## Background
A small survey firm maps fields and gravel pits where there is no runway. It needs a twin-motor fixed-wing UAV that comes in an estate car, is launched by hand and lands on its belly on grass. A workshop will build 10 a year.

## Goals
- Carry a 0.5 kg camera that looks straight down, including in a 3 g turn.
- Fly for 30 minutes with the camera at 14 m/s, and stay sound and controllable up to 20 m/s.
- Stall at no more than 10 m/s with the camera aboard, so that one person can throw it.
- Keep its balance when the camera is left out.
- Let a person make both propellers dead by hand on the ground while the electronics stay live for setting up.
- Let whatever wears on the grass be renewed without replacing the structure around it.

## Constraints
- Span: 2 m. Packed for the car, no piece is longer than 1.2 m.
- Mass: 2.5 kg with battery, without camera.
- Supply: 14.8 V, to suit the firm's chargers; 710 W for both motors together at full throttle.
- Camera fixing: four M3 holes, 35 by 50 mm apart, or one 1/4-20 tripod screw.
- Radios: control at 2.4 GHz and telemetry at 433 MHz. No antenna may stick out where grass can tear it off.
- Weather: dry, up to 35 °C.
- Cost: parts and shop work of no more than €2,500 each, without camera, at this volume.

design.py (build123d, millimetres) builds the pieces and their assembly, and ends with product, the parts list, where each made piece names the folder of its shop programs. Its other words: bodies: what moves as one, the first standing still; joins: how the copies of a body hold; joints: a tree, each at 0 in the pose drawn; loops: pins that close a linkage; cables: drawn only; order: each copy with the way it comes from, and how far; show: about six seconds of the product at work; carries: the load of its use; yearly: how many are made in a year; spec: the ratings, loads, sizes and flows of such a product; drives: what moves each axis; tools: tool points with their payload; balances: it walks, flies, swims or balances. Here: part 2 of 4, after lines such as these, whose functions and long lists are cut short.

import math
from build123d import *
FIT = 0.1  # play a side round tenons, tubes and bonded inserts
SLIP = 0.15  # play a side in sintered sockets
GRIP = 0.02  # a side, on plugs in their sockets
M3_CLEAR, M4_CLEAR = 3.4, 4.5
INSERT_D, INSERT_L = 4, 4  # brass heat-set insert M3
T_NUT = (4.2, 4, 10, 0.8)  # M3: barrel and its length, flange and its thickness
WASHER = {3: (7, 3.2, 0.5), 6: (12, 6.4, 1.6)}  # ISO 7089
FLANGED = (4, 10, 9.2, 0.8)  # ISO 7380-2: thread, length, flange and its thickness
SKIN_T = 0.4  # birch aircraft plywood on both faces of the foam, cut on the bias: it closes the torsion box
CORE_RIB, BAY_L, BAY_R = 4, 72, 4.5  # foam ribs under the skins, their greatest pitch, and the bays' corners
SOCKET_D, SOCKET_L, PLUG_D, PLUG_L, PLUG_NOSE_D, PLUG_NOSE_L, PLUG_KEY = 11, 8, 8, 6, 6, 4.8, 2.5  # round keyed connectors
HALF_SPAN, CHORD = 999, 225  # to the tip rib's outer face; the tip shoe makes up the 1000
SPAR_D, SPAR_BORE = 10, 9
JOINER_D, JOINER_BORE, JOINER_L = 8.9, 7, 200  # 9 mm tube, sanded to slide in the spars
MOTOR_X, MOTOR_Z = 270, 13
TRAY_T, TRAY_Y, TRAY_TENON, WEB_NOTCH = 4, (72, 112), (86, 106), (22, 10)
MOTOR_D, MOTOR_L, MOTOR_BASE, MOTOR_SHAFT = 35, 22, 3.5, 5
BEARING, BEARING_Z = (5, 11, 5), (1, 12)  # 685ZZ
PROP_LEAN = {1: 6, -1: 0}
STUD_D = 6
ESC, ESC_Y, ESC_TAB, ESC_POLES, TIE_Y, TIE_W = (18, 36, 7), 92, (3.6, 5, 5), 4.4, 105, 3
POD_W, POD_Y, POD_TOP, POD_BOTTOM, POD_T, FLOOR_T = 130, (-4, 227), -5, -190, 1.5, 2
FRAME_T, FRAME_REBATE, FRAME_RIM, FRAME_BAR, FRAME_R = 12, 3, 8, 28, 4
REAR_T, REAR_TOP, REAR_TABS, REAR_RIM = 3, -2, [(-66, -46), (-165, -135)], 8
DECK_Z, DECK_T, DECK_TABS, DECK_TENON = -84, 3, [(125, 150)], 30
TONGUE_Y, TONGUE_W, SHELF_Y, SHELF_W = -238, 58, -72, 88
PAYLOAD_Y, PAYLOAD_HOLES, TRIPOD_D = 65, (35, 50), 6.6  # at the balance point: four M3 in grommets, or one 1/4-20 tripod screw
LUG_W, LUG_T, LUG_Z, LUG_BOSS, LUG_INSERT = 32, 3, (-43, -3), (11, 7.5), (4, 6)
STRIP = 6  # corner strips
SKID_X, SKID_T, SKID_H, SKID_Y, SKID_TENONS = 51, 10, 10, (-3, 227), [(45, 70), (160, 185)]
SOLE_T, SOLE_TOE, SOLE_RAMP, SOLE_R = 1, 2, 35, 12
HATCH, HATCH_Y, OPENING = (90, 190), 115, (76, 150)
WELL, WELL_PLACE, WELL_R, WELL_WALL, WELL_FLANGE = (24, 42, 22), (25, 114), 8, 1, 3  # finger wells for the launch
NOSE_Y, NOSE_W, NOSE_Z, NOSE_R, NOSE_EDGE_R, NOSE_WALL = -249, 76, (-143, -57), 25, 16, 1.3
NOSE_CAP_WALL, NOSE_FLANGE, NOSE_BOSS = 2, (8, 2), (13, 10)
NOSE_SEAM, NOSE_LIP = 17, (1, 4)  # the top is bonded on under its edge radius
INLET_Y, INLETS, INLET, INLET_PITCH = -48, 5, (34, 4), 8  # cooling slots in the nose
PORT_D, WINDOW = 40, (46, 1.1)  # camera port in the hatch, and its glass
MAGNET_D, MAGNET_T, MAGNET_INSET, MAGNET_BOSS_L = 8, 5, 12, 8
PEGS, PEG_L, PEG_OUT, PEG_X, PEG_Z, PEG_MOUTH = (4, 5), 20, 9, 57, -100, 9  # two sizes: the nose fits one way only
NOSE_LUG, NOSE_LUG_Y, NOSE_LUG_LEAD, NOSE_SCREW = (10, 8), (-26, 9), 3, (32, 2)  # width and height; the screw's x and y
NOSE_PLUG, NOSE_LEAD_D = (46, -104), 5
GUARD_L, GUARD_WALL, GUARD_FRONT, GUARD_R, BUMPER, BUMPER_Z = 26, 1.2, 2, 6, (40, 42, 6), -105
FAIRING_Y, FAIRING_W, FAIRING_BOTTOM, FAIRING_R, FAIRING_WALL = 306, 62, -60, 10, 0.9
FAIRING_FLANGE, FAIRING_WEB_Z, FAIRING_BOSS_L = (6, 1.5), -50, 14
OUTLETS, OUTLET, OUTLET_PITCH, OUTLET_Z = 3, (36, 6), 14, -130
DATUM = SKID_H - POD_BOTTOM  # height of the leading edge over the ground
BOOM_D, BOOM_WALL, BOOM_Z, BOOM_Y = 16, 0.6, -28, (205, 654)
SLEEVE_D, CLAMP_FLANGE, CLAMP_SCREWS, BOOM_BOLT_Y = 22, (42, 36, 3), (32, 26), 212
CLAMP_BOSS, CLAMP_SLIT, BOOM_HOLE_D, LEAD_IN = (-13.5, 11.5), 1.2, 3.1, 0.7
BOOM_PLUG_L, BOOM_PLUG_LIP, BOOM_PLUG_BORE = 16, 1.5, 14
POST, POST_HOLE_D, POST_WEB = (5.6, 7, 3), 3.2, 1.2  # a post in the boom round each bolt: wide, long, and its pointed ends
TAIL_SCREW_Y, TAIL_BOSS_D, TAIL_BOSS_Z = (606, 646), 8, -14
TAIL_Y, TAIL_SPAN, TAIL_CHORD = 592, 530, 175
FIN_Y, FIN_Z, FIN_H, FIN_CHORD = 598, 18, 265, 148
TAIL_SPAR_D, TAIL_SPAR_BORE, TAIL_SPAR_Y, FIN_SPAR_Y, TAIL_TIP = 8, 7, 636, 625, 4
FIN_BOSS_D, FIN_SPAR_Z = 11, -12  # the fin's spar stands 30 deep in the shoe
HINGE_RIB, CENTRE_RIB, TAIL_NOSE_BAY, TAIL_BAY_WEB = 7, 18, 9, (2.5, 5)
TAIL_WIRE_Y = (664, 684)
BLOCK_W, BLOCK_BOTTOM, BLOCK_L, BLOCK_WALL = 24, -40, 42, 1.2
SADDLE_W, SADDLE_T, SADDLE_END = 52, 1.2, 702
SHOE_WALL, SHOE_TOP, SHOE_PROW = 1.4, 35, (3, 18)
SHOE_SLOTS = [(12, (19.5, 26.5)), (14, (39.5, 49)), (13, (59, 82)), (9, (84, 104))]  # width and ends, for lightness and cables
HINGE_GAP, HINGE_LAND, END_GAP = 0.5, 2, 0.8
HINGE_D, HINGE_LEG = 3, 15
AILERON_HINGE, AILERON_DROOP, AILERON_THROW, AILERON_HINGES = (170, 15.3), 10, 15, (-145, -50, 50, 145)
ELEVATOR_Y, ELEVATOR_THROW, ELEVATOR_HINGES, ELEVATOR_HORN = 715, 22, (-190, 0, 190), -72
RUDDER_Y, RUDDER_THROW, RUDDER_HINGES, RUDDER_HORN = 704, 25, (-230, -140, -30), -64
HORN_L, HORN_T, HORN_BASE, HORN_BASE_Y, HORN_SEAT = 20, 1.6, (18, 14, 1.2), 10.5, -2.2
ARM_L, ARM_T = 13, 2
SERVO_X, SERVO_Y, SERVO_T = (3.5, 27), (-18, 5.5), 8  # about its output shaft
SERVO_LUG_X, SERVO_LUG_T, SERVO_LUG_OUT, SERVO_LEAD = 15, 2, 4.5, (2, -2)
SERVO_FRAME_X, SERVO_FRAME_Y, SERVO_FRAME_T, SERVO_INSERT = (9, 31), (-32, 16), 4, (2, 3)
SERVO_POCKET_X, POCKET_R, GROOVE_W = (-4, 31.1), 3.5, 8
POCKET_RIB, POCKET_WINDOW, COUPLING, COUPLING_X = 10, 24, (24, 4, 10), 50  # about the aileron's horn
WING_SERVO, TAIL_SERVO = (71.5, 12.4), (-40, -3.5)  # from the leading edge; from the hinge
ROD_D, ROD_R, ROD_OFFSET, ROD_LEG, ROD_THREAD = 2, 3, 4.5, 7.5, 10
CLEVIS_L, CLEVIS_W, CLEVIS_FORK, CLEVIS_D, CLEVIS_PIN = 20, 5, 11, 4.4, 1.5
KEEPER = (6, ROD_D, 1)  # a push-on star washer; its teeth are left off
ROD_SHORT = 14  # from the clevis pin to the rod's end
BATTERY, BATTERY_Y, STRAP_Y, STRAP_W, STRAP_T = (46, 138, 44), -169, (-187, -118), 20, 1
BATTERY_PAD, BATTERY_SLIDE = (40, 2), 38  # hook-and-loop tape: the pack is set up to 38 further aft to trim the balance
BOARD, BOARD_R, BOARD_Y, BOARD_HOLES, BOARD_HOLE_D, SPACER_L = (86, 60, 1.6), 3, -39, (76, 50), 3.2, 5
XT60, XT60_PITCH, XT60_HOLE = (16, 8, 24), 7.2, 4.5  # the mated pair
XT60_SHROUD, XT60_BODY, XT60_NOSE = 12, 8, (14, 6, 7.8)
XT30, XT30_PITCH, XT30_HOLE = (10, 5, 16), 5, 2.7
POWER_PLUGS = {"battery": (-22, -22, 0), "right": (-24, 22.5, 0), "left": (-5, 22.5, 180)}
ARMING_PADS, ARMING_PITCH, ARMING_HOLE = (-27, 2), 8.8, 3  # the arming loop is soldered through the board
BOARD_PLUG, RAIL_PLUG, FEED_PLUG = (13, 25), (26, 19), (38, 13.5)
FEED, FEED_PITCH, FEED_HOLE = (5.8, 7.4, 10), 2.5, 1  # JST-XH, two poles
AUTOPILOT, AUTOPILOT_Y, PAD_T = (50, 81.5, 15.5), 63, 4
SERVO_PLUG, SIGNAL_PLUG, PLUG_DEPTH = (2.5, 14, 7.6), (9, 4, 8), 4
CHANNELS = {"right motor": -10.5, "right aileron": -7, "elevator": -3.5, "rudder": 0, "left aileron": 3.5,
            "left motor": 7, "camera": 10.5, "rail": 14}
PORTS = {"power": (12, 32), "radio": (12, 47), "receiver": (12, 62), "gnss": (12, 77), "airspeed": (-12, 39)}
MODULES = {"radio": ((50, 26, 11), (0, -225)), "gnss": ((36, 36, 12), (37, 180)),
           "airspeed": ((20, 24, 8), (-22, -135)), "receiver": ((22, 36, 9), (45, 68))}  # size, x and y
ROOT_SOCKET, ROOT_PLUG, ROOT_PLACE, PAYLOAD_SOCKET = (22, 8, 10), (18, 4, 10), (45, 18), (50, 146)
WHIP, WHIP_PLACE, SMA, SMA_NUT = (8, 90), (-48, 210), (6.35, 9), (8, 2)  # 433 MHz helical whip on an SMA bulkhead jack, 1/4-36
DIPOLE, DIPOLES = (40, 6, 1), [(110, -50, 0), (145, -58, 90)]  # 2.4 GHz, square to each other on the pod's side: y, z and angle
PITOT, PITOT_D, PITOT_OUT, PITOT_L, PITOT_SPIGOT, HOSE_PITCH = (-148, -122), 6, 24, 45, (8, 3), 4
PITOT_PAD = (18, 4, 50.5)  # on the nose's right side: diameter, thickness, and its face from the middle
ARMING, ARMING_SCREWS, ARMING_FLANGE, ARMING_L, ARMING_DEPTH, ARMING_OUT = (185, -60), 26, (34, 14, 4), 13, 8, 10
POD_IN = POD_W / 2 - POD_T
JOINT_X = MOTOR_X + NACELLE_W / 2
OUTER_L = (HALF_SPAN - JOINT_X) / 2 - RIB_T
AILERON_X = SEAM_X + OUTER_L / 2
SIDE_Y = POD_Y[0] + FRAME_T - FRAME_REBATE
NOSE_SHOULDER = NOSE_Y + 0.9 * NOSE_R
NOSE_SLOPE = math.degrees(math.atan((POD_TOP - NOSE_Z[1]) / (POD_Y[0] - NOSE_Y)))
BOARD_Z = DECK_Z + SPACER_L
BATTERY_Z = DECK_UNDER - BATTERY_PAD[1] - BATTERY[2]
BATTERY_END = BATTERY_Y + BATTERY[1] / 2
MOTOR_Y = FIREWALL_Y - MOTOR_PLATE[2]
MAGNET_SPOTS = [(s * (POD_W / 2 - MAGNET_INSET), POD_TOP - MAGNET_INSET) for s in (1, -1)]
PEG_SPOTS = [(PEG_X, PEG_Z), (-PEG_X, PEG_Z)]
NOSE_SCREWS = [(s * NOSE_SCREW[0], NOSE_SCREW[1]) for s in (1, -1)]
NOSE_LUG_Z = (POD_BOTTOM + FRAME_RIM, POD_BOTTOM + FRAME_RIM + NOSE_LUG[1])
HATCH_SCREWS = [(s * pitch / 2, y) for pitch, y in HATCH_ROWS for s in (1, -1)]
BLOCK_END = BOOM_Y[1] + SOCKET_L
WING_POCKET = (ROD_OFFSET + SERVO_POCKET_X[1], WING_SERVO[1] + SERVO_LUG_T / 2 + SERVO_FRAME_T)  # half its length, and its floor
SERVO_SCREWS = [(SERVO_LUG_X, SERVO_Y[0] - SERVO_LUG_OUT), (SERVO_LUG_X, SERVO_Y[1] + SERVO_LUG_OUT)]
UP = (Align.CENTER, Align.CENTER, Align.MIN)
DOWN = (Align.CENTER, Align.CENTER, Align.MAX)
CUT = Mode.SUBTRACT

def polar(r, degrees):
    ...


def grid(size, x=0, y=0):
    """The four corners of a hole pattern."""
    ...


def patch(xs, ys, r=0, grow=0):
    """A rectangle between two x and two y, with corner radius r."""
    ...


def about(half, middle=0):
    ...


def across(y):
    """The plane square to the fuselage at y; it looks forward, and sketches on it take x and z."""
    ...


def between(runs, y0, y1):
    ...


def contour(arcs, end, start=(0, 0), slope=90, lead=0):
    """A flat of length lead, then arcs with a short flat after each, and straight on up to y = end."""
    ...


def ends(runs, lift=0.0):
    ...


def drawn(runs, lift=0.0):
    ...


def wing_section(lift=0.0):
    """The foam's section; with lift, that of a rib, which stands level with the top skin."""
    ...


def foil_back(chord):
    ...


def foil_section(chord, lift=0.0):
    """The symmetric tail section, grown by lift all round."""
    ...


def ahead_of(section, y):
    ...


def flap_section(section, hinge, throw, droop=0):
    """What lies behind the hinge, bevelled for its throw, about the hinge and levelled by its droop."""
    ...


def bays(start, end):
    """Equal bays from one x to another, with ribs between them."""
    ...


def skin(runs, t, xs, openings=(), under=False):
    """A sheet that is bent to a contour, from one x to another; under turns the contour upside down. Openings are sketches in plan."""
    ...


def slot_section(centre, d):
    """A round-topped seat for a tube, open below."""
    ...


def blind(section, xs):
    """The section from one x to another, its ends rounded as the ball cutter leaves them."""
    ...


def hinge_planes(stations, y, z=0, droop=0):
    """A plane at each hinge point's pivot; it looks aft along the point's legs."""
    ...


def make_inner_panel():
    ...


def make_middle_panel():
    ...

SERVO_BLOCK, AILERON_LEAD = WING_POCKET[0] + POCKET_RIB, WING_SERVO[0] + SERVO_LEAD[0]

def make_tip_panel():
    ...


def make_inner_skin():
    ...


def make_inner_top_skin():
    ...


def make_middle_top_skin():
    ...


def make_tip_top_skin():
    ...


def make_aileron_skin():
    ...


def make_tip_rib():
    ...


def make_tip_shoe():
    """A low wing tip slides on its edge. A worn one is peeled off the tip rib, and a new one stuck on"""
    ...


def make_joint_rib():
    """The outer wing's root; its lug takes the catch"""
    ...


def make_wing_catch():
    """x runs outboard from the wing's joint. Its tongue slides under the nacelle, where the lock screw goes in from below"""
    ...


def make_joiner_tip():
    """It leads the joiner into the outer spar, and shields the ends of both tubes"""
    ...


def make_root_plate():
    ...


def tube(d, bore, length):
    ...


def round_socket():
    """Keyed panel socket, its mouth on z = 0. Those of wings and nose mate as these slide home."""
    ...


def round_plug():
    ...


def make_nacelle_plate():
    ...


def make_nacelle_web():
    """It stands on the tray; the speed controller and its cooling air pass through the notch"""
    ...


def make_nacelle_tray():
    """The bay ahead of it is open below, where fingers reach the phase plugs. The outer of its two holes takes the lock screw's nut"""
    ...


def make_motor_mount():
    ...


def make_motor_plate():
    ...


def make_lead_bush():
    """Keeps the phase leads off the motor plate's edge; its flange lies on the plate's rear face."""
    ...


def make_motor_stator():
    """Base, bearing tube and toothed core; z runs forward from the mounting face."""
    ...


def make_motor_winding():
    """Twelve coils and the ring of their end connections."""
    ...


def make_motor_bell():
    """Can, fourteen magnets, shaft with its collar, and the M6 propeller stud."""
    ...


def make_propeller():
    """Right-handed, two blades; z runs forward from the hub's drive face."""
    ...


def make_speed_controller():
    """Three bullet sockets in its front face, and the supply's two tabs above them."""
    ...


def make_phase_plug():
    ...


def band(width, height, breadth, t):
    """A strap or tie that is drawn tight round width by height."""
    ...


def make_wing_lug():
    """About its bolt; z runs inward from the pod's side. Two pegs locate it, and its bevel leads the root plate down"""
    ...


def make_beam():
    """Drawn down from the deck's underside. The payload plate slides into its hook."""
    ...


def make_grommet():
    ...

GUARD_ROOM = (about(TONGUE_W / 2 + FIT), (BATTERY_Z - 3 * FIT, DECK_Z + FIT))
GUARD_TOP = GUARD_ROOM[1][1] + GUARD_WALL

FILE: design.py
def make_battery_guard():
    """A cup on the end of tongue and beams: it stops the pack going forward, and shields its front end in a nose-first landing"""
    with BuildPart() as guard:
        for grow, start, mode in ((GUARD_WALL, TONGUE_Y - GUARD_FRONT, Mode.ADD), (0, TONGUE_Y, CUT)):
            with BuildSketch(across(start)) as outline:
                add(patch(*GUARD_ROOM, grow=grow))
                fillet(outline.vertices().group_by(Axis.Y)[0], GUARD_R - GUARD_WALL + grow)
            extrude(amount=start - TONGUE_Y - GUARD_L, mode=mode)
    return guard.part


def make_bumper():
    with BuildPart() as bumper:
        with BuildSketch():
            RectangleRounded(*BUMPER[:2], GUARD_R)
        extrude(amount=BUMPER[2])
    return bumper.part


def make_floor():
    with BuildPart() as floor:
        with BuildSketch():
            add(patch(about(POD_IN), (SIDE_Y, POD_Y[1])))
            add(patch(about(DECK_TENON / 2), (POD_Y[1] - REAR_T, POD_Y[1]), grow=FIT), mode=CUT)
            with Locations((0, HATCH_Y)):
                RectangleRounded(*OPENING, 8, mode=CUT)
            with Locations(*HATCH_SCREWS):
                Circle(T_NUT[0] / 2 + 2 * FIT, mode=CUT)
            for ys in SKID_TENONS:
                for x in (SKID_X, -SKID_X):
                    add(patch(about(SKID_T / 2, x), ys, grow=FIT), mode=CUT)
        extrude(amount=FLOOR_T)
    return floor.part


WELLS = [(s * WELL_PLACE[0], WELL_PLACE[1]) for s in (1, -1)]


def make_hatch():
    with BuildPart() as hatch:
        with BuildSketch():
            with Locations((0, HATCH_Y)):
                RectangleRounded(*HATCH, 8)
            with Locations((0, PAYLOAD_Y)):
                Circle(PORT_D / 2, mode=CUT)
            with Locations(*HATCH_SCREWS):
                Circle(M3_CLEAR / 2, mode=CUT)
            with Locations(*WELLS):
                RectangleRounded(WELL[0] + 2 * SLIP, WELL[1] + 2 * SLIP, WELL_R, mode=CUT)
        extrude(amount=FLOOR_T)
    return hatch.part


def make_finger_well():
    """Thumb and fingers pinch the keel between the two wells, and throw against their front walls"""
    with BuildPart() as well:
        for grow, height in ((0, WELL[2]), (WELL_FLANGE, -WELL_WALL)):
            with BuildSketch():
                RectangleRounded(WELL[0] + 2 * grow, WELL[1] + 2 * grow, WELL_R + grow)
            extrude(amount=height)
        with BuildSketch():
            RectangleRounded(WELL[0] - 2 * WELL_WALL, WELL[1] - 2 * WELL_WALL, WELL_R - WELL_WALL)
        extrude(amount=WELL[2] - WELL_WALL, both=True, mode=CUT)
    return well.part


SOLE_RISE = SKID_H - SOLE_T - SOLE_TOE - SOLE_R * (1 - math.cos(math.radians(SOLE_RAMP)))
SOLE = contour([(SOLE_R, 0)], SKID_Y[1], (SKID_Y[0], SOLE_TOE), SOLE_RAMP, SOLE_RISE / math.sin(math.radians(SOLE_RAMP)))  # upside down


def make_skid():
    """The sole that the aircraft slides on; z = 0 is the floor's underside"""
    return skin(SOLE, SOLE_T, about(SKID_T / 2), under=True)


def make_skid_pad():
    """It takes the shock of landing. A worn one is pulled off with its sole, and a new one stuck on"""
    toe, heel = ends(SOLE)
    with BuildPart() as pad:
        with BuildSketch():
            with BuildLine():
                add(drawn(SOLE))
                Polyline(heel, (heel.X, 0), (toe.X, 0), toe)
            make_face()
            mirror(about=Plane.XZ, mode=Mode.REPLACE)
            for ys in SKID_TENONS:
                add(patch(ys, (0, FLOOR_T)))
        extrude(amount=SKID_T, dir=(0, 0, 1))
    return pad.part


STRIP_L = POD_Y[1] - REAR_T - POD_Y[0] - FRAME_T


def make_corner_strip():
    with BuildPart() as strip:
        Box(STRIP, STRIP_L, STRIP)
    return strip.part


def nose_taper(y):
    """Half width, bottom and top of the nose's flat faces at y."""
    share = (y - NOSE_Y) / (POD_Y[0] - NOSE_Y)
    return [a + (b - a) * share for a, b in zip((NOSE_W / 2, *NOSE_Z), (POD_W / 2, POD_BOTTOM, POD_TOP))]


def nose_ring(y, inset=0.0):
    half, bottom, top = nose_taper(y)
    return across(y) * patch(about(half), (bottom, top), max(NOSE_EDGE_R - inset, 2), -inset)


def nose_cap(wall=0.0, side_wall=0.0):
    """Sections that round the four faces into the flat tip, outside or behind a wall."""
    half, bottom, top = nose_taper(NOSE_SHOULDER)
    rings = []
    for angle in (0, 10, 22, 35, 48, 60, 72):
        y = NOSE_Y + NOSE_R - (NOSE_R - wall) * math.cos(math.radians(angle))
        inset = 0.995 * NOSE_R - (NOSE_R - wall) * math.sin(math.radians(angle))
        rings.append(across(y) * patch(about(half), (bottom, top), max(NOSE_EDGE_R * (1 - inset / NOSE_R), 1), -inset))
    return rings + [nose_ring(NOSE_SHOULDER, side_wall)]


NOSE_PARTING = Plane((0, POD_Y[0], POD_TOP - NOSE_SEAM), x_dir=(1, 0, 0), z_dir=(0, *polar(1, 90 + NOSE_SLOPE)))


def nose_shell(bosses, length):
    cap, room, rear = nose_cap(), nose_cap(NOSE_CAP_WALL, NOSE_WALL), POD_Y[0]
    with BuildPart() as shell:
        loft(cap)
        loft([cap[-1], nose_ring(rear)], ruled=True)
        loft([room[-1], nose_ring(rear - NOSE_FLANGE[1], NOSE_WALL)], ruled=True, mode=CUT)
        loft(room, mode=CUT)
        extrude(nose_ring(rear, NOSE_FLANGE[0]), NOSE_FLANGE[1], dir=(0, -1, 0), mode=CUT)
        with BuildSketch(across(rear)):
            with Locations(*bosses):
                Circle(NOSE_BOSS[0] / 2)
        extrude(amount=length)
    return shell.part


def nose_lug():
    """It rides onto the front frame's lower rail, and a screw from below holds it there"""
    (root, tip), (low, high), rear = NOSE_LUG_Y, NOSE_LUG_Z, POD_Y[0]
    floor = [(y, nose_taper(y)[1] + NOSE_WALL / 2) for y in (root, rear)]
    with BuildPart() as lug:
        with BuildSketch(Plane.YZ):
            Polygon(*floor, (rear, low), (tip - NOSE_LUG_LEAD, low), (tip, low + NOSE_LUG_LEAD), (tip, high), (rear - NOSE_FLANGE[1], high), align=None)
        extrude(amount=NOSE_LUG[0] / 2, both=True)
        with Locations((0, NOSE_SCREW[1], high)):
            Cylinder(INSERT_D / 2, INSERT_L, align=DOWN, mode=CUT)
            Cylinder(M3_CLEAR / 2, NOSE_LUG[1], align=DOWN, mode=CUT)
    return lug.part


PITOT_FACE = Plane((-PITOT_PAD[2], *PITOT), x_dir=(0, 0, 1), z_dir=(-1, 0, 0))


def make_nose():
    """Drawn with its seam on z = 0, which is how it fits the printer."""
    rear = across(POD_Y[0])
    with BuildPart() as tub:
        add(nose_shell([*PEG_SPOTS, NOSE_PLUG], NOSE_BOSS[1]))
        with BuildSketch(rear):
            with Locations(PEG_SPOTS[0]):  # a slot takes up the error in pitch
                SlotOverall(PEGS[0] + 0.8, PEGS[0] + 2 * SLIP)
            with Locations(PEG_SPOTS[1]):
                Circle(PEGS[1] / 2 + SLIP)
            with Locations(NOSE_PLUG):
                Circle(NOSE_LEAD_D / 2)
        extrude(amount=NOSE_BOSS[1], mode=CUT)
        with Locations(rear):
            with Locations(*PEG_SPOTS):
                Cone(PEG_MOUTH / 2, 1, PEG_MOUTH / 2 - 1, align=UP, mode=CUT)
            with Locations(NOSE_PLUG):
                Cylinder(PLUG_D / 2 + SLIP, PLUG_L, align=UP, mode=CUT)
        with Locations(*[(x, 0) for x, _ in NOSE_SCREWS]):
            add(nose_lug())
        with Locations(PITOT_FACE):
            Cylinder(PITOT_PAD[0] / 2, PITOT_PAD[1], align=DOWN)
            Cylinder(PITOT_SPIGOT[0] / 2 + SLIP, PITOT_PAD[1], align=DOWN, mode=CUT)
        with BuildSketch(Plane.XY.offset(POD_BOTTOM)):
            with Locations((0, INLET_Y)), GridLocations(INLET_PITCH, 0, INLETS, 1):
                SlotOverall(*INLET, rotation=90)
        extrude(amount=INLET[0], mode=CUT)
        split(bisect_by=NOSE_PARTING, keep=Keep.BOTTOM)
    with BuildPart() as nose:
        add(NOSE_PARTING.to_local_coords(tub.part))
    return nose.part


def make_nose_top():
    """Its two lips lie inside the nose's sides."""
    ys = (NOSE_SHOULDER + NOSE_LIP[1], POD_Y[0] - NOSE_BOSS[1] - NOSE_LIP[1])
    inside = [(half - NOSE_WALL, y, top - NOSE_SEAM) for y in ys for half, _, top in [nose_taper(y)]]
    lip = [(0.3, 0), (-FIT, 0), (-FIT, -NOSE_LIP[1]), (-FIT - NOSE_LIP[0], -NOSE_LIP[1]), (-FIT - NOSE_LIP[0], 2), (0.3, 2)]
    with BuildPart() as top:
        add(nose_shell(MAGNET_SPOTS, MAGNET_BOSS_L))
        with Locations(across(POD_Y[0])), Locations(*MAGNET_SPOTS):
            Cylinder(MAGNET_D / 2 + SLIP, MAGNET_T, align=UP, mode=CUT)
        split(bisect_by=NOSE_PARTING, keep=Keep.TOP)
        for side in (1, -1):
            for x, y, z in inside:
                with BuildSketch(across(y)):
                    Polygon(*[(side * (x + dx), z + dz) for dx, dz in lip], align=None)
            loft(ruled=True)
    return top.part


def fairing_ring(y, inset=0.0, belly=1.0):
    share = (y - POD_Y[1]) / (FAIRING_Y - POD_Y[1])
    half = (POD_W + (FAIRING_W - POD_W) * share) / 2
    bottom = POD_BOTTOM + (FAIRING_BOTTOM - POD_BOTTOM) * share
    return across(y) * patch(about(half - 1.1 * inset), (bottom + belly * inset, REAR_TOP - inset), FAIRING_R - inset)


def make_fairing():
    """Its end boss is the boom's second bearing."""
    front, (rim, web) = POD_Y[1], FAIRING_FLANGE
    with BuildPart() as fairing:
        loft([fairing_ring(front), fairing_ring(FAIRING_Y)], ruled=True)
        loft([fairing_ring(y, FAIRING_WALL, 2) for y in (front + web, FAIRING_Y - 2)], ruled=True, mode=CUT)
        with BuildSketch(across(front)):
            add(patch(about(POD_W / 2 - rim), (POD_BOTTOM + rim + 2, FAIRING_WEB_Z), FAIRING_R))
        extrude(amount=-web, mode=CUT)
        with Locations(across(FAIRING_Y)), Locations((0, BOOM_Z)):
            Cylinder(SLEEVE_D / 2 - 1, FAIRING_BOSS_L, align=UP)
            Cylinder(BOOM_D / 2 + SLIP, FAIRING_Y - front, align=UP, mode=CUT)
            Cone(BOOM_D / 2 + LEAD_IN, BOOM_D / 2, LEAD_IN, align=UP, mode=CUT)
        with Locations(across(front)), Locations(*grid(CLAMP_SCREWS, y=BOOM_Z)):
            Cylinder(INSERT_D, INSERT_L + 2, align=DOWN)
            Cylinder(INSERT_D / 2, INSERT_L + 2, align=DOWN, mode=CUT)
        with BuildSketch(across(front + web)):  # cooling outlets in the belly
            with Locations((0, OUTLET_Z)), GridLocations(OUTLET_PITCH, 0, OUTLETS, 1):
                SlotOverall(*OUTLET, rotation=90)
        extrude(amount=front - FAIRING_Y, mode=CUT)
    return fairing.part


def make_boom_clamp():
    """z runs forward from the rear frame. The cross bolt pins the boom and draws the slit sleeve shut."""
    length, bolt = POD_Y[1] - REAR_T - BOOM_Y[0], POD_Y[1] - REAR_T - BOOM_BOLT_Y
    with BuildPart() as clamp:
        with BuildSketch():
            RectangleRounded(*CLAMP_FLANGE[:2], 4)
            with Locations(*grid(CLAMP_SCREWS)):
                Circle(M3_CLEAR / 2, mode=CUT)
        extrude(amount=CLAMP_FLANGE[2])
        Cylinder(SLEEVE_D / 2, length, align=UP)
        with BuildSketch(Plane.XZ.offset(-CLAMP_BOSS[1])):
            with Locations((0, bolt)):
                Circle(INSERT_D)
        extrude(amount=CLAMP_BOSS[1] - CLAMP_BOSS[0])
        with Locations(Plane.XZ.offset(-CLAMP_BOSS[0])), Locations((0, bolt)):
            Cylinder(INSERT_D / 2, INSERT_L, align=DOWN, mode=CUT)
            Cylinder(M3_CLEAR / 2, 2 * SLEEVE_D, align=DOWN, mode=CUT)
        Cylinder(BOOM_D / 2 + SLIP, length, align=UP, mode=CUT)
        Cone(BOOM_D / 2 + LEAD_IN, BOOM_D / 2, LEAD_IN, align=UP, mode=CUT)
        with Locations((0, 0, CLAMP_FLANGE[2] + 1)):
            Box(SLEEVE_D, CLAMP_SLIT, length, align=UP, mode=CUT)
    return clamp.part


BOOM_HOLES = [y - BOOM_Y[0] for y in (BOOM_BOLT_Y, *TAIL_SCREW_Y)]


def make_boom():
    with BuildPart() as boom:
        add(tube(BOOM_D, BOOM_D - 2 * BOOM_WALL, BOOM_Y[1] - BOOM_Y[0]))
        with Locations(*[(0, 0, z) for z in BOOM_HOLES]):
            Cylinder(BOOM_HOLE_D / 2, 2 * BOOM_D, rotation=(90, 0, 0), mode=CUT)
    return boom.part


def boom_posts(stations, start, end):
    """Posts that keep cross bolts from crushing the tube and the leads off their threads, on one web. A servo's plug passes either side."""
    (wide, long, point), r = POST, BOOM_D / 2 - BOOM_WALL - FIT
    edge = [(POST_WEB / 2, -long / 2 - point), (wide / 2, -long / 2), (wide / 2, long / 2), (POST_WEB / 2, long / 2 + point)]
    with BuildPart() as posts:
        with BuildSketch(Plane.XZ):
            add(patch(about(POST_WEB / 2), (start, end)))
            with Locations(*[(0, z) for z in stations]):
                Polygon(*edge, *[(-x, z) for x, z in edge[::-1]], align=None)
                Circle(POST_HOLE_D / 2, mode=CUT)
        extrude(amount=BOOM_D, both=True)
        with Locations((0, 0, start)):
            Cylinder(r, end - start, align=UP, mode=Mode.INTERSECT)
    return posts.part


def make_boom_plug():
    """Its lip keeps the tail leads off the tube's cut edge"""
    with BuildPart() as plug:
        add(boom_posts(BOOM_HOLES[:1], -BOOM_PLUG_LIP, BOOM_PLUG_L))
        with BuildSketch():
            Circle(BOOM_D / 2 - SLIP / 2)
            Circle(BOOM_PLUG_BORE / 2, mode=CUT)
        extrude(amount=-BOOM_PLUG_LIP)
    return plug.part


def make_tail_plug():
    """Flush with the boom's rear end"""
    return boom_posts(BOOM_HOLES[1:], BOOM_HOLES[1] - POST[1] / 2 - POST[2], BOOM_Y[1] - BOOM_Y[0])


# ================================================================ tail (the fin lies like the tailplane, its root at x = 0)
def hinge_bays(start, end, stations):
    """Bays from one x to another, with a wider rib at each hinge point."""
    ribs = [x for x in sorted(stations) if start < x < end]
    stretches = zip([start] + [x + HINGE_RIB / 2 for x in ribs], [x - HINGE_RIB / 2 for x in ribs] + [end])
    return [xs for stretch in stretches for xs in bays(*stretch)]


def tail_layout(chord, spar, hinge, horn):
    """Spar, bays, servo pocket and lead groove of a tail surface, from its leading edge."""
    shaft, web = (horn + ROD_OFFSET, hinge + TAIL_SERVO[0]), TAIL_SPAR_D / 2 + TAIL_BAY_WEB[0]
    return {"chord": chord, "hinge": hinge, "spar": spar, "rows": [(TAIL_NOSE_BAY, spar - web), (spar + web, hinge - HINGE_GAP - TAIL_BAY_WEB[1])],
            "pocket": ([shaft[0] + x for x in SERVO_POCKET_X], (shaft[1] + SERVO_FRAME_Y[0] - FIT, shaft[1] + SERVO_FRAME_Y[1] + FIT)),
            "floor": TAIL_SERVO[1] + SERVO_LUG_T / 2 + SERVO_FRAME_T, "lead": shaft[1] + SERVO_LEAD[0],
            "skin": between(foil_back(chord)[1:], 0, hinge - 2 * HINGE_GAP)}


TAIL_OUT = TAIL_SPAN / 2 - TAIL_TIP
TAILPLANE = tail_layout(TAIL_CHORD, TAIL_SPAR_Y - TAIL_Y, ELEVATOR_Y - TAIL_Y, ELEVATOR_HORN)
TAILPLANE.update(span=about(TAIL_SPAN / 2), slot=about(TAIL_OUT), hinges=ELEVATOR_HINGES, groove=GROOVE_W / 2,
                 bays=[bays(-TAIL_OUT, -CENTRE_RIB / 2) + bays(CENTRE_RIB / 2, TAIL_OUT),
                       [*hinge_bays(-TAIL_OUT, TAILPLANE["pocket"][0][0] - CORE_RIB, ELEVATOR_HINGES),
                        (TAILPLANE["pocket"][0][1] + CORE_RIB, -CENTRE_RIB / 2), *hinge_bays(CENTRE_RIB / 2, TAIL_OUT, ELEVATOR_HINGES)]])
FIN = tail_layout(FIN_CHORD, FIN_SPAR_Y - FIN_Y, RUDDER_Y - FIN_Y, RUDDER_HORN)
FIN.update(span=(-FIN_H, 0), slot=(TAIL_TIP - FIN_H, GROOVE_W), hinges=RUDDER_HINGES, groove=GROOVE_W,
           bays=[bays(TAIL_TIP - FIN_H, FIN_Z - SHOE_TOP - CORE_RIB), hinge_bays(TAIL_TIP - FIN_H, FIN["pocket"][0][0] - CORE_RIB, RUDDER_HINGES)])


def tail_bays(layout):
    return [patch(xs, ys, BAY_R) for ys, row in zip(layout["rows"], layout["bays"]) for xs in row]


def tail_section(layout):
    return ahead_of(foil_section(layout["chord"]), layout["hinge"] - HINGE_GAP)


def lead_groove(layout):
    return patch((layout["pocket"][0][1] - GROOVE_W, layout["groove"]), about(GROOVE_W / 2, layout["lead"]), POCKET_R)


def tail_core(layout):
    section = tail_section(layout)
    with BuildPart() as core:
        extrude(Plane.YZ.offset(layout["span"][0]) * section, layout["span"][1] - layout["span"][0], dir=(1, 0, 0))
        add(blind(slot_section((layout["spar"], 0), TAIL_SPAR_D), layout["slot"]), mode=CUT)
        for bay in tail_bays(layout):
            extrude(bay, 20, both=True, mode=CUT)
        for room in (patch(*layout["pocket"], POCKET_R), lead_groove(layout)):
            extrude(Plane.XY.offset(layout["floor"]) * room, 20, dir=(0, 0, -1), mode=CUT)
        with Locations(*hinge_planes(layout["hinges"], layout["hinge"])):
            Cylinder(HINGE_D / 2 + FIT / 2, 2 * HINGE_LEG + 2, mode=CUT)
    return core.part


def tail_wire_slot():
    return patch(about(GROOVE_W / 2), [y - TAIL_Y for y in TAIL_WIRE_Y], POCKET_R)


SHOE_BOSSES = [*((y - TAIL_Y, TAIL_BOSS_D) for y in TAIL_SCREW_Y), (FIN_SPAR_Y - TAIL_Y, FIN_BOSS_D)]  # y and diameter


def tail_openings():
    """Where the shoe's bosses and the rudder's lead pass through the tailplane."""
    with BuildSketch() as sketch:
        add(tail_wire_slot())
        for y, d in SHOE_BOSSES:
            with Locations((0, y)):
                Circle(d / 2 + FIT)
    return list(sketch.faces())


def make_tailplane():
    with BuildPart() as tailplane:
        add(tail_core(TAILPLANE))
        extrude(tail_openings(), 20, both=True, mode=CUT)
    return tailplane.part


def make_fin():
    return tail_core(FIN)


def servo_window(layout):
    return patch(*layout["pocket"], POCKET_R)


def make_tail_top_skin():
    return skin(TAILPLANE["skin"], SKIN_T, TAILPLANE["span"], tail_openings())


def make_tail_skin():
    return skin(TAILPLANE["skin"], SKIN_T, TAILPLANE["span"], [servo_window(TAILPLANE), *tail_openings()], under=True)


def make_fin_skin():
    return skin(FIN["skin"], SKIN_T, FIN["span"], [servo_window(FIN)], under=True)


def make_fin_left_skin():
    return skin(FIN["skin"], SKIN_T, FIN["span"])


def saddle_section(zs, end):
    """The filled outline of a shell on the tailplane's section, between two heights, up to end."""
    with BuildSketch() as sketch:
        add(foil_section(TAIL_CHORD, SKIN_T + SADDLE_T))
        add(patch((-2 * SADDLE_T, end - TAIL_Y), zs), mode=Mode.INTERSECT)
    return sketch.sketch


def make_tail_bracket():
    """Boom socket and the tailplane's cradle; y runs aft from the tailplane's leading edge. The block is hollow, and open behind"""
    length, socket, wall = BLOCK_END - TAIL_Y, BOOM_Y[1] - TAIL_Y, BLOCK_WALL
    with BuildPart() as bracket:
        extrude(Plane.YZ * patch((0, BLOCK_L), (BLOCK_BOTTOM, -1)), BLOCK_W / 2, both=True)
        extrude(Plane.YZ * patch((wall, BLOCK_L), (BLOCK_BOTTOM + wall, 0)), BLOCK_W / 2 - wall, both=True, mode=CUT)
        extrude(Plane.YZ * saddle_section((-20, 0), BLOCK_END), SADDLE_W / 2, both=True)
        extrude(Plane.YZ * patch((0, length), (BOOM_Z, -1)), wall, both=True)
        with Locations(across(0)), Locations((0, BOOM_Z)):
            Cylinder(BOOM_D / 2 + SLIP + wall, length, align=DOWN)
        for y, d in SHOE_BOSSES:
            with Locations((0, y, TAIL_BOSS_Z - wall)):
                Cylinder(d / 2 + 2 * FIT + wall, -TAIL_BOSS_Z, align=UP)
        with Locations(*[(0, y - TAIL_Y, BLOCK_BOTTOM) for y in TAIL_SCREW_Y]):
            Cylinder(TAIL_BOSS_D / 2, TAIL_BOSS_Z - BLOCK_BOTTOM, align=UP)
            Cylinder(M3_CLEAR / 2, -BLOCK_BOTTOM, align=UP, mode=CUT)
        for y, d in SHOE_BOSSES:
            with Locations((0, y, TAIL_BOSS_Z)):
                Cylinder(d / 2 + 2 * FIT, -TAIL_BOSS_Z, align=UP, mode=CUT)
        extrude(Plane.YZ * foil_section(TAIL_CHORD, SKIN_T), SADDLE_W, both=True, mode=CUT)
        with Locations(across(0)), Locations((0, BOOM_Z)):
            Cylinder(BOOM_D / 2 + FIT, socket, align=DOWN, mode=CUT)
            Cylinder(SOCKET_D / 2, length, align=DOWN, mode=CUT)
            Cone(BOOM_D / 2, BOOM_D / 2 + LEAD_IN, LEAD_IN, align=DOWN, mode=CUT)
    return bracket.part


def make_fin_shoe():
    """Saddle and the fin's socket; y runs aft from the tailplane's leading edge. The fin's spar is bonded in its middle boss"""
    socket, wall = (Pos(0, FIN_Y - TAIL_Y) * Rot(0, 0, 90) * foil_section(FIN_CHORD, SKIN_T + lift) for lift in (FIT, SHOE_WALL))
    end = SADDLE_END - TAIL_Y
    with BuildPart() as shoe:
        extrude(Plane.YZ * saddle_section((0, 20), SADDLE_END), SADDLE_W / 2, both=True)
        with BuildSketch():
            add(wall)
            add(patch(about(8), SHOE_PROW, 5))
            add(patch(about(SADDLE_W), (SHOE_PROW[0], end)), mode=Mode.INTERSECT)
        extrude(amount=SHOE_TOP, dir=(0, 0, 1))
        extrude(Plane.YZ * foil_section(TAIL_CHORD, SKIN_T), SADDLE_W, both=True, mode=CUT)
        extrude(Plane.XY.offset(FIN_Z) * socket, SHOE_TOP, dir=(0, 0, 1), mode=CUT)
        for width, ys in SHOE_SLOTS:
            extrude(patch(about(width / 2), ys, 2), FIN_Z, mode=CUT)
        for y, d in SHOE_BOSSES:
            with Locations((0, y, TAIL_BOSS_Z)):
                Cylinder(d / 2, FIN_Z - TAIL_BOSS_Z, align=UP)
        with Locations(*[(0, y - TAIL_Y, TAIL_BOSS_Z) for y in TAIL_SCREW_Y]):
            Cylinder(INSERT_D / 2, FIN_Z - TAIL_BOSS_Z, align=UP, mode=CUT)
        with Locations((0, FIN_SPAR_Y - TAIL_Y, FIN_Z)):
            Cylinder(TAIL_SPAR_D / 2 + FIT, FIN_Z - FIN_SPAR_Z, align=DOWN, mode=CUT)
            Cone(TAIL_SPAR_D / 2, TAIL_SPAR_D / 2 + LEAD_IN, LEAD_IN, align=DOWN, mode=CUT)
    return shoe.part


# ================================================================ controls (x along the hinge, y aft, the horn toward -z)
def horn_seat(x):
    return patch(about(HORN_BASE[0] / 2, x), about(HORN_BASE[1] / 2, HORN_BASE_Y), POCKET_R, FIT)


def flap(section, span, hinges, horn):
    with BuildPart() as surface:
        extrude(Plane.YZ.offset(span[0]) * section, span[1] - span[0], dir=(1, 0, 0))
        extrude(Plane.XY.offset(HORN_SEAT) * horn_seat(horn), 10, dir=(0, 0, -1), mode=CUT)
        with Locations(*hinge_planes(hinges, 0)):
            Cylinder(HINGE_D / 2 + FIT / 2, 2 * HINGE_LEG + 2, mode=CUT)
    return surface.part


def aileron_layout():
    section = flap_section(wing_section(), AILERON_HINGE, AILERON_THROW, AILERON_DROOP)
    return section, about(OUTER_L / 2 - END_GAP), AILERON_HINGES, 0

def elevator_layout():
    section = flap_section(foil_section(TAIL_CHORD), (TAILPLANE["hinge"], 0), ELEVATOR_THROW)
    return section, TAILPLANE["span"], ELEVATOR_HINGES, ELEVATOR_HORN


def rudder_layout():
    return flap_section(foil_section(FIN_CHORD), (FIN["hinge"], 0), RUDDER_THROW), FIN["span"], RUDDER_HINGES, RUDDER_HORN


def make_aileron():
    return flap(*aileron_layout())


def make_elevator():
    return flap(*elevator_layout())


def make_rudder():
    return flap(*rudder_layout())


def hinge_half(way):
    """Half a pinned hinge point: way -1 is the fork with the pin, 1 the tongue."""
    r = HINGE_D / 2
    with BuildPart() as half:
        Sphere(r)
        with Locations(Plane.XZ):
            Cylinder(r, 2, align=DOWN if way > 0 else UP)
        with Locations((0, way * 0.2, 0)):
            Box(1 if way > 0 else HINGE_D, 3.6, 2.4, mode=Mode.INTERSECT)
        if way > 0:
            Cylinder(0.55, HINGE_D, rotation=(0, 90, 0), mode=CUT)
        else:
            Box(1.2, 3.4, HINGE_D, mode=CUT)
            Cylinder(0.5, 2, rotation=(0, 90, 0))
        with BuildSketch():
            Polygon((0, way * 1.7), (r, way * 1.7), (r, way * (HINGE_LEG - 2)), (0.5, way * HINGE_LEG), (0, way * HINGE_LEG), align=None)
        revolve(axis=Axis.Y)
    return half.part


def make_horn():
    front, rear = about(HORN_BASE[1] / 2 - 0.5, HORN_BASE_Y)
    with BuildPart() as horn:
        with BuildSketch(Plane.XY.offset(HORN_SEAT)):
            with Locations((0, HORN_BASE_Y)):
                RectangleRounded(*HORN_BASE[:2], POCKET_R)
        extrude(amount=-HORN_BASE[2])
        with BuildSketch(Plane.YZ):
            Polygon((front, HORN_SEAT), (front, -7), (-2.6, 1.5 - HORN_L), (2.2, -2 - HORN_L), (rear, -5), (rear, HORN_SEAT), align=None)
            with Locations((0, -HORN_L)):
                Circle(3)
                Circle(CLEVIS_PIN / 2 + FIT, mode=CUT)
        extrude(amount=HORN_T / 2, both=True)
    return horn.part


def make_servo_case():
    """Slim wing servo about its output shaft, which lies along x."""
    with BuildPart() as case:
        extrude(patch(SERVO_X, SERVO_Y), SERVO_T / 2, both=True)
        fillet(case.edges().filter_by(Axis.X), 1)
        with BuildSketch():
            add(patch(about(4, SERVO_LUG_X), (SERVO_SCREWS[0][1] - 3, SERVO_SCREWS[1][1] + 3), 3))
            with Locations(*SERVO_SCREWS):
                Circle(1.2, mode=CUT)
        extrude(amount=SERVO_LUG_T / 2, both=True)
        with Locations(Plane.YZ.offset(ARM_T / 2 + 1.2)):
            Cylinder(SERVO_T / 2 - 0.5, 2, align=UP)
            Cylinder(2.55, 6, align=UP, mode=CUT)
    return case.part


def make_servo_arm():
    """Output shaft, with its arm splined and screwed on."""
    with BuildPart() as arm:
        with BuildSketch(Plane.YZ):
            Circle(3.8)
            Polygon((-3.3, 0), (-2.6, -ARM_L), (2.6, -ARM_L), (3.3, 0), align=None)
            with Locations((0, -ARM_L)):
                Circle(2.6)
                Circle(ROD_D / 2 + FIT / 2, mode=CUT)
        extrude(amount=ARM_T / 2, both=True)
        with Locations(Plane.YZ):
            Cylinder(2.5, 8, align=UP)
            Cylinder(2, 2.2, align=DOWN)
    return arm.part


def make_servo_frame():
    with BuildPart() as frame:
        with BuildSketch():
            add(patch(SERVO_FRAME_X, SERVO_FRAME_Y, POCKET_R))
            add(patch((0, SERVO_X[1]), SERVO_Y, grow=2 * FIT), mode=CUT)
            with Locations(*SERVO_SCREWS):
                Circle((SERVO_INSERT[0] + 1) / 2, mode=CUT)
        extrude(amount=SERVO_FRAME_T)
    return frame.part


def linkage(shaft, hinge, droop=0):
    """The pins in arm and horn, as (y, z), for a servo shaft and a hinge."""
    return Vector(shaft) - Vector(0, ARM_L), Vector(hinge) + Vector(polar(HORN_L, -90 - droop))


def rod_length(pins):
    """From the rod's bent leg to its threaded end; the clevis takes up the rest."""
    return round((pins[1] - pins[0]).length - ROD_SHORT)


WING_ROD = rod_length(linkage(WING_SERVO, AILERON_HINGE, AILERON_DROOP))
TAIL_ROD = rod_length(linkage(TAIL_SERVO, (0, 0)))


def pushrod(length):
    with BuildPart() as rod:
        with BuildLine():
            FilletPolyline((0, length), (0, 0), (ROD_LEG, 0), radius=ROD_R)
        with BuildSketch(across(length)):
            Circle(ROD_D / 2)
        sweep()
    return rod.part


def make_aileron_rod():
    return pushrod(WING_ROD)


def make_tail_rod():
    return pushrod(TAIL_ROD)


def make_clevis():
    """About its pin; the M2 barrel points forward."""
    with BuildPart() as clevis:
        with BuildSketch(Plane.YZ):
            with Locations((-CLEVIS_FORK / 2, 0)):
                SlotCenterToCenter(CLEVIS_FORK, CLEVIS_D)
            Circle(CLEVIS_PIN / 2, mode=CUT)
        extrude(amount=CLEVIS_W / 2, both=True)
        Box(HORN_T + 4 * FIT, 2 * CLEVIS_FORK - 2, CLEVIS_D, mode=CUT)
        with Locations(across(-CLEVIS_FORK)):
            Cylinder(CLEVIS_D / 2 - 0.2, CLEVIS_L - CLEVIS_FORK, align=UP)
            Cylinder(ROD_D / 2, CLEVIS_L - CLEVIS_FORK, align=UP, mode=CUT)
    return clevis.part


# ================================================================ equipment
def case(size, r=2):
    with BuildPart() as housing:
        Box(*size, align=UP)
        fillet(housing.edges().filter_by(Axis.Z), r)
        chamfer(housing.faces().sort_by(Axis.Z)[-1].edges(), 0.8)
    return housing.part


def make_battery_pad():
    """It starts behind the guard, so that the pack's front end goes in first."""
    with BuildPart() as pad:
        extrude(patch(about(BATTERY_PAD[0] / 2), (TONGUE_Y + GUARD_L, BATTERY_END + BATTERY_SLIDE)), -BATTERY_PAD[1])
    return pad.part


def keyed(w, h, key, grow=0.0):
    """A connector's outline: two corners are cut off, so that it mates one way only."""
    with BuildSketch() as sketch:
        Rectangle(w + 2 * grow, h + 2 * grow)
        chamfer(sketch.vertices().group_by(Axis.X)[0], key)
    return sketch.sketch


def make_power_board():
    with BuildPart() as board:
        with BuildSketch():
            RectangleRounded(*BOARD[:2], BOARD_R)
            with Locations(*grid(BOARD_HOLES)):
                Circle(BOARD_HOLE_D / 2, mode=CUT)
            with Locations(*[Location((x, y), turn) for x, y, turn in POWER_PLUGS.values()]), GridLocations(XT60_PITCH, 0, 2, 1):
                Circle(XT60_HOLE / 2, mode=CUT)
            with Locations(ARMING_PADS), GridLocations(0, ARMING_PITCH, 1, 2):
                Circle(ARMING_HOLE / 2, mode=CUT)
            with Locations(RAIL_PLUG), GridLocations(XT30_PITCH, 0, 2, 1):
                Circle(XT30_HOLE / 2, mode=CUT)
            with Locations(FEED_PLUG), GridLocations(0, FEED_PITCH, 1, 2):
                Circle(FEED_HOLE / 2, mode=CUT)
        extrude(amount=BOARD[2])
    return board.part


def xt60(male, on_board):
    """Half of an XT60 pair, as it stands on the board when mated. The live half is the female one, whose contacts are shrouded."""
    height, mating = XT60_SHROUD if male else XT60_BODY, 1 if on_board else -1
    face = height if on_board else XT60_SHROUD + XT60_BODY - height
    with BuildPart() as half:
        extrude(Plane.XY.offset(face) * keyed(*XT60[:2], 2.4), -mating * height)
        if male:
            extrude(Plane.XY.offset(face) * keyed(*XT60_NOSE[:2], 2, -GRIP), -mating * XT60_BODY, mode=CUT)
        else:
            extrude(Plane.XY.offset(face) * keyed(*XT60_NOSE[:2], 2), mating * XT60_NOSE[2])
        with Locations((0, 0, 0 if on_board else XT60[2])), GridLocations(XT60_PITCH, 0, 2, 1):
            if on_board:
                Cylinder(XT60_HOLE / 2 - FIT, BOARD[2] + 1.4, align=DOWN)
            else:
                Cylinder(XT60[1] / 3, XT60[2] - XT60_SHROUD - XT60_BODY, align=DOWN)
    return half.part


def make_rail_plug():
    """An XT30 socket with its plug in it."""
    with BuildPart() as plug:
        extrude(keyed(*XT30[:2], 1.5), XT30[2] - 4)
        with GridLocations(XT30_PITCH, 0, 2, 1):
            Cylinder(XT30[1] / 3, XT30[2], align=UP)
            Cylinder(XT30_HOLE / 2 - FIT, BOARD[2] + 1.4, align=DOWN)
    return plug.part


def keyed_plug(size):
    with BuildPart() as plug:
        extrude(keyed(*size[:2], 1), size[2])
    return plug.part


def make_root_socket():
    """The wing's throttle and aileron leads part here, within a finger's reach of the open nose."""
    with BuildPart() as socket:
        Box(*ROOT_SOCKET, align=UP)
        extrude(Plane.XY.offset(ROOT_SOCKET[2]) * keyed(*ROOT_PLUG[:2], 1, -GRIP), -PLUG_DEPTH, mode=CUT)
    return socket.part


def servo_plug_outline(grow=0.0):
    return Plane.XZ * keyed(SERVO_PLUG[0], SERVO_PLUG[2], 0.6, grow)


def make_servo_plug():
    with BuildPart() as plug:
        extrude(servo_plug_outline(), SERVO_PLUG[1], dir=(0, 1, 0))
    return plug.part


TAIL_CHANNELS = about((SERVO_PLUG[0] + 1) / 2)


def make_tail_socket():
    """It ends the leads in the boom, and takes the plugs of both tail servos; its mouth looks aft."""
    with BuildPart() as socket:
        with Locations(across(0)):
            Cylinder(SOCKET_D / 2 - FIT / 2, SOCKET_L, align=UP)
        for x in TAIL_CHANNELS:
            extrude(Pos(x, 0, 0) * servo_plug_outline(-GRIP), PLUG_DEPTH, dir=(0, -1, 0), mode=CUT)
    return socket.part


def make_autopilot():
    with BuildPart() as autopilot:
        add(case(AUTOPILOT, 6))
        with BuildSketch(Plane.XY.offset(AUTOPILOT[2])):
            with Locations(*[(x, y - AUTOPILOT_Y) for x, y in PORTS.values()]):
                add(keyed(*SIGNAL_PLUG[:2], 1, -GRIP))
        extrude(amount=-PLUG_DEPTH, mode=CUT)
        for x in CHANNELS.values():
            extrude(Pos(x, AUTOPILOT[1] / 2, AUTOPILOT[2] / 2) * servo_plug_outline(-GRIP), PLUG_DEPTH, dir=(0, -1, 0), mode=CUT)
    return autopilot.part


def block(size):
    with BuildPart() as body:
        Box(*size, align=UP)
    return body.part


def make_whip():
    """It hangs upright under the deck; z = 0 is its shoulder."""
    with BuildPart() as whip:
        Cylinder(WHIP[0] / 2, WHIP[1], align=DOWN)
        fillet(whip.faces().sort_by(Axis.Z)[0].edges(), 3)
        Cylinder(SMA[0] / 2, SMA[1], align=UP)
    return whip.part


def make_damping_pad():
    with BuildPart() as pad:
        with BuildSketch():
            RectangleRounded(AUTOPILOT[0] - 4, AUTOPILOT[1] - 5.5, 5)
            RectangleRounded(AUTOPILOT[0] - 24, AUTOPILOT[1] - 25.5, 5, mode=CUT)
        extrude(amount=PAD_T)
    return pad.part


def make_pitot():
    """z runs out from its pad on the nose, well ahead of the wing's flow; the mouth points to -y."""
    with BuildPart() as probe:
        with BuildLine(Plane.YZ):
            FilletPolyline((0, 0), (0, PITOT_OUT), (-PITOT_L, PITOT_OUT), radius=10)
        with BuildSketch():
            Circle(PITOT_D / 2)
        sweep()
        Cylinder(8, 1.5, align=UP)
        Cylinder(PITOT_SPIGOT[0] / 2, PITOT_PAD[1] + PITOT_SPIGOT[1], align=DOWN)
        with Locations(across(-PITOT_L)), Locations((0, PITOT_OUT)):
            Cylinder(1, 20, align=DOWN, mode=CUT)
    return probe.part


def make_arming_socket():
    """Panel XT60 with two M3 nuts; z runs out from the inside of the pod's side."""
    with BuildPart() as socket:
        with BuildSketch():
            RectangleRounded(*ARMING_FLANGE[:2], 3)
            with GridLocations(ARMING_SCREWS, 0, 2, 1):
                Circle(1.5, mode=CUT)
        extrude(amount=-ARMING_FLANGE[2])
        Box(XT60[0] + 2, ARMING_FLANGE[1], ARMING_L, align=DOWN)
        extrude(keyed(*XT60[:2], 2.5, -GRIP), -ARMING_DEPTH, mode=CUT)
    return socket.part


def make_arming_plug():
    with BuildPart() as plug:
        extrude(Plane.XY.offset(-ARMING_DEPTH) * keyed(*XT60[:2], 2.5), ARMING_DEPTH + ARMING_OUT)
        with BuildSketch(Plane.XZ):
            with Locations((0, ARMING_OUT)):
                Circle(7)
                Circle(3.5, mode=CUT)
        extrude(amount=2, both=True)
    return plug.part


# ================================================================ standard parts
def button_screw(d, length):
    """ISO 7380."""
    r, h = 0.95 * d, 0.55 * d
    with BuildPart() as screw:
        with BuildSketch(Plane.XZ):
            with BuildLine():
                Polyline((0.39 * d, h), (0, h), (0, -length), (0.38 * d, -length), (d / 2, 0.12 * d - length), (d / 2, 0), (r, 0), (r, 0.08 * d))
                RadiusArc((r, 0.08 * d), (0.39 * d, h), -1.2 * d)
            make_face()
        revolve(axis=Axis.Z)
        with BuildSketch(Plane.XY.offset(h)):
            RegularPolygon({3: 2, 4: 2.5}[d] / 2, 6, major_radius=False)
        extrude(amount=-0.35 * d, mode=CUT)
    return screw.part


def flanged_screw(d, length, flange, t):
    """ISO 7380-2: its washer is part of its head."""
    with BuildPart() as screw:
        with Locations((0, 0, t)):
            add(button_screw(d, length + t))
        Cylinder(flange / 2, t, align=UP)
    return screw.part


def t_nut():
    """Blind nut M3; its flange lies on z = 0 and its barrel points down. The prongs are left off"""
    barrel, length, flange, t = T_NUT
    with BuildPart() as nut:
        Cylinder(flange / 2, t, align=UP)
        Cylinder(barrel / 2, length, align=DOWN)
        Cylinder(1.5, 4 * length, mode=CUT)
    return nut.part


def heat_insert(d, length):
    with BuildPart() as insert:
        Cylinder((d + 1) / 2, length, align=DOWN)
        Cylinder(d / 2, length, align=DOWN, mode=CUT)
    return insert.part


def hex_nut(d, flats, height):
    with BuildPart() as nut:
        with BuildSketch():
            RegularPolygon(flats / 2, 6, major_radius=False)
            Circle(d / 2, mode=CUT)
        extrude(amount=height)
    return nut.part


def lock_nut(d, flats, body, height):
    """ISO 10511, with its nylon collar."""
    with BuildPart() as nut:
        add(hex_nut(d, flats, body))
        add(tube(0.9 * flats, d, height))
    return nut.part


def cap_screw(d, length, head, key):
    """ISO 4762."""
    with BuildPart() as screw:
        Cylinder(d / 2, length, align=DOWN)
        Cylinder(head / 2, d, align=UP)
        with BuildSketch(Plane.XY.offset(d)):
            RegularPolygon(key / 2, 6, major_radius=False)
        extrude(amount=-d / 2, mode=CUT)
    return screw.part


def dowel(d, length, edge):
    with BuildPart() as pin:
        Cylinder(d / 2, length, align=UP)
        chamfer(pin.edges().filter_by(GeomType.CIRCLE), edge)
    return pin.part


# ================================================================ places
AIR = Pos(0, 0, DATUM)
SIDES = (1, -1)  # left, right
FORWARD, AFT, UNDER = Rot(90, 0, 0), Rot(-90, 0, 0), Rot(180, 0, 0)  # where they turn a piece's z
TAIL = AIR * Pos(0, TAIL_Y, 0)
FIN_ROOT = AIR * Pos(0, FIN_Y, FIN_Z) * Rot(0, 90, 0)
BOARD_TOP = AIR * Pos(0, BOARD_Y, BOARD_Z + BOARD[2])


def outward(side):
    return Rot(0, 90 * side, 0)


def upright(x, t):
    """For a plate of thickness t that is drawn in y and z, with its middle at x."""
    return AIR * Plane.YZ.offset(x - t / 2).location


def spanwise(x, length, y, z):
    """For a tube along x with its middle at x."""
    return AIR * Pos(x - length / 2, y, z) * outward(1)


def on_side(side, y, z):
    """On the inner face of a pod's side; z looks inward and y up."""
    return AIR * Plane((side * POD_IN, y, z), x_dir=(0, -side, 0), z_dir=(-side, 0, 0)).location


def nacelle(side):
    return AIR * Pos(side * MOTOR_X, 0, 0)


def motor(side):
    return nacelle(side) * Pos(0, MOTOR_Y, MOTOR_Z) * FORWARD


class Control:
    """The places in one servo drive. base has x along the hinge and its origin in the plane of the horn; hand -1 mirrors it."""

    def __init__(self, name, base, shaft, hinge, stations, throw, droop=0, hand=1):
        self.name, self.throw = name, throw
        pins = linkage(shaft, hinge, droop)
        run = pins[1] - pins[0]
        along = Rot(math.degrees(math.atan2(run.Y, run.X)), 0, 0)
        flip = Rot(0, 90 - 90 * hand, 0)
        axis = base * Pos(hand * ROD_OFFSET, *shaft)
        self.horn = base * Pos(0, *hinge) * Rot(-droop, 0, 0)
        self.hinges = [self.horn * Pos(x, 0, 0) for x in stations]
        self.case = axis * flip
        self.arm = axis * Rot(0, 0, 90 - 90 * hand)
        self.frame = axis * Pos(0, 0, (SERVO_LUG_T + SERVO_FRAME_T) / 2) * flip * Pos(0, 0, -SERVO_FRAME_T / 2)
        self.screws = [axis * Pos(hand * x, y, -SERVO_LUG_T / 2) * UNDER for x, y in SERVO_SCREWS]
        self.inserts = [axis * Pos(hand * x, y, SERVO_LUG_T / 2) * UNDER for x, y in SERVO_SCREWS]
        self.rod = base * Pos(0, pins[0].X, pins[0].Y) * along * flip
        self.keeper = self.rod * Pos(ROD_OFFSET + ARM_T / 2 + 2 * FIT, 0, 0) * outward(1)
        self.clevis = base * Pos(0, pins[1].X, pins[1].Y) * along
        self.nut = self.clevis * Pos(0, -CLEVIS_L, 0) * FORWARD
        self.pin = self.clevis * Pos(-CLEVIS_W / 2, 0, 0) * outward(1)
        self.base = base


CONTROLS = [Control(f"{name} aileron", AIR * Pos(side * AILERON_X, 0, 0), WING_SERVO, AILERON_HINGE, AILERON_HINGES,
                    AILERON_THROW, AILERON_DROOP, -side) for name, side in (("left", 1), ("right", -1))]
CONTROLS += [Control(name, root * Pos(horn, layout["hinge"], 0), TAIL_SERVO, (0, 0), [x - horn for x in layout["hinges"]], throw)
             for name, root, layout, horn, throw in (("elevator", TAIL, TAILPLANE, ELEVATOR_HORN, ELEVATOR_THROW),
                                                     ("rudder", FIN_ROOT, FIN, RUDDER_HORN, RUDDER_THROW))]
TAIL_SPAR_L, FIN_SPAR_L = TAIL_SPAN - 4 * TAIL_TIP - 2, FIN_Z + FIN_H - 2 * TAIL_TIP - 1 - FIN_SPAR_Z
NOSE_FLOOR = math.degrees(math.atan((NOSE_Z[0] - POD_BOTTOM) / (POD_Y[0] - NOSE_Y)))
SEATS = {"radio": GUARD_TOP, "gnss": DECK_Z, "receiver": DECK_Z, "airspeed": nose_taper(MODULES["airspeed"][1][1])[1] + NOSE_WALL}
MODULE_PLACES = {name: AIR * Pos(*place, SEATS[name]) * Rot(-NOSE_FLOOR * (name == "airspeed"), 0, 0) for name, (_, place) in MODULES.items()}
COUPLING_PLACES = [AIR * Pos(side * (AILERON_X - COUPLING_X), AILERON_LEAD, WING_POCKET[1] - COUPLING[2]) for side in SIDES]

if __name__ == "__main__":
    inner_panel, middle_panel, tip_panel, inner_skin = make_inner_panel(), make_middle_panel(), make_tip_panel(), make_inner_skin()
    root_plate, joint_rib, tip_rib, aileron = make_root_plate(), make_joint_rib(), make_tip_rib(), make_aileron()
    inner_top, middle_top, tip_top, aileron_skin = make_inner_top_skin(), make_middle_top_skin(), make_tip_top_skin(), make_aileron_skin()
    centre_spar, outer_spar = tube(SPAR_D, SPAR_BORE, 2 * JOINT_X), tube(SPAR_D, SPAR_BORE, HALF_SPAN - JOINT_X)
    joiner, joiner_tip, catch = tube(JOINER_D, JOINER_BORE, JOINER_L), make_joiner_tip(), make_wing_catch()
    socket, plug, coupling, phase_plug = round_socket(), round_plug(), block(COUPLING), make_phase_plug()
    nacelle_plate, nacelle_web, nacelle_tray = make_nacelle_plate(), make_nacelle_web(), make_nacelle_tray()
    motor_mount, motor_plate, stator, winding, bell = make_motor_mount(), make_motor_plate(), make_motor_stator(), make_motor_winding(), make_motor_bell()
    bearing, propeller, prop_washer, prop_nut = tube(BEARING[1], BEARING[0], BEARING[2]), make_propeller(), tube(*WASHER[STUD_D]), lock_nut(STUD_D, 10, 5.2, 7)
    controller, tie = make_speed_controller(), band(ESC[0], ESC[2] + TRAY_T, TIE_W, 1)
    beam, lug, skid, skid_pad, strip = make_beam(), make_wing_lug(), make_skid(), make_skid_pad(), make_corner_strip()
    well, grommet, dipole, tip_shoe = make_finger_well(), make_grommet(), block(DIPOLE), make_tip_shoe()
    magnet, strap = dowel(MAGNET_D, MAGNET_T, 0.2), band(BATTERY[0], DECK_Z - BATTERY_Z, STRAP_W, STRAP_T)
    hinge_fork, hinge_tongue, horn, clevis = hinge_half(-1), hinge_half(1), make_horn(), make_clevis()
    servo_case, servo_arm, servo_frame = make_servo_case(), make_servo_arm(), make_servo_frame()
    aileron_rod, tail_rod, keeper, clevis_pin = make_aileron_rod(), make_tail_rod(), tube(*KEEPER), dowel(CLEVIS_PIN, CLEVIS_W, 0.15)
    rod_nut, bush = hex_nut(ROD_D, 4, 1.6), make_lead_bush()
    power_socket, power_plug = xt60(male=False, on_board=True), xt60(male=True, on_board=False)
    signal_plug, servo_plug, spacer = keyed_plug(SIGNAL_PLUG), make_servo_plug(), tube(6, BOARD_HOLE_D, SPACER_L)
    m3x5, m3x6, m3x8, m3x10, m3x16, m3x30 = (button_screw(3, length) for length in (5, 6, 8, 10, 16, 30))
    wing_bolt, board_washer, board_nut = flanged_screw(*FLANGED), tube(*WASHER[3]), lock_nut(3, 5.5, 2.4, 4)
    t_nut_m3, insert, lug_insert = t_nut(), heat_insert(3, INSERT_L), heat_insert(*LUG_INSERT)
    servo_screw, servo_insert = cap_screw(2, 5, 3.8, 1.5), heat_insert(*SERVO_INSERT)
    hub = [motor(s) * Pos(0, 0, MOTOR_L) * Rot(0, 0, 90 + PROP_LEAN[s]) for s in SIDES]
    clamp = AIR * Pos(0, POD_Y[1] - REAR_T, BOOM_Z) * FORWARD
    arming = AIR * Plane((-POD_IN, *ARMING), x_dir=(0, 1, 0), z_dir=(-1, 0, 0)).location
    module = {name: place * case(MODULES[name][0]) for name, place in MODULE_PLACES.items()}
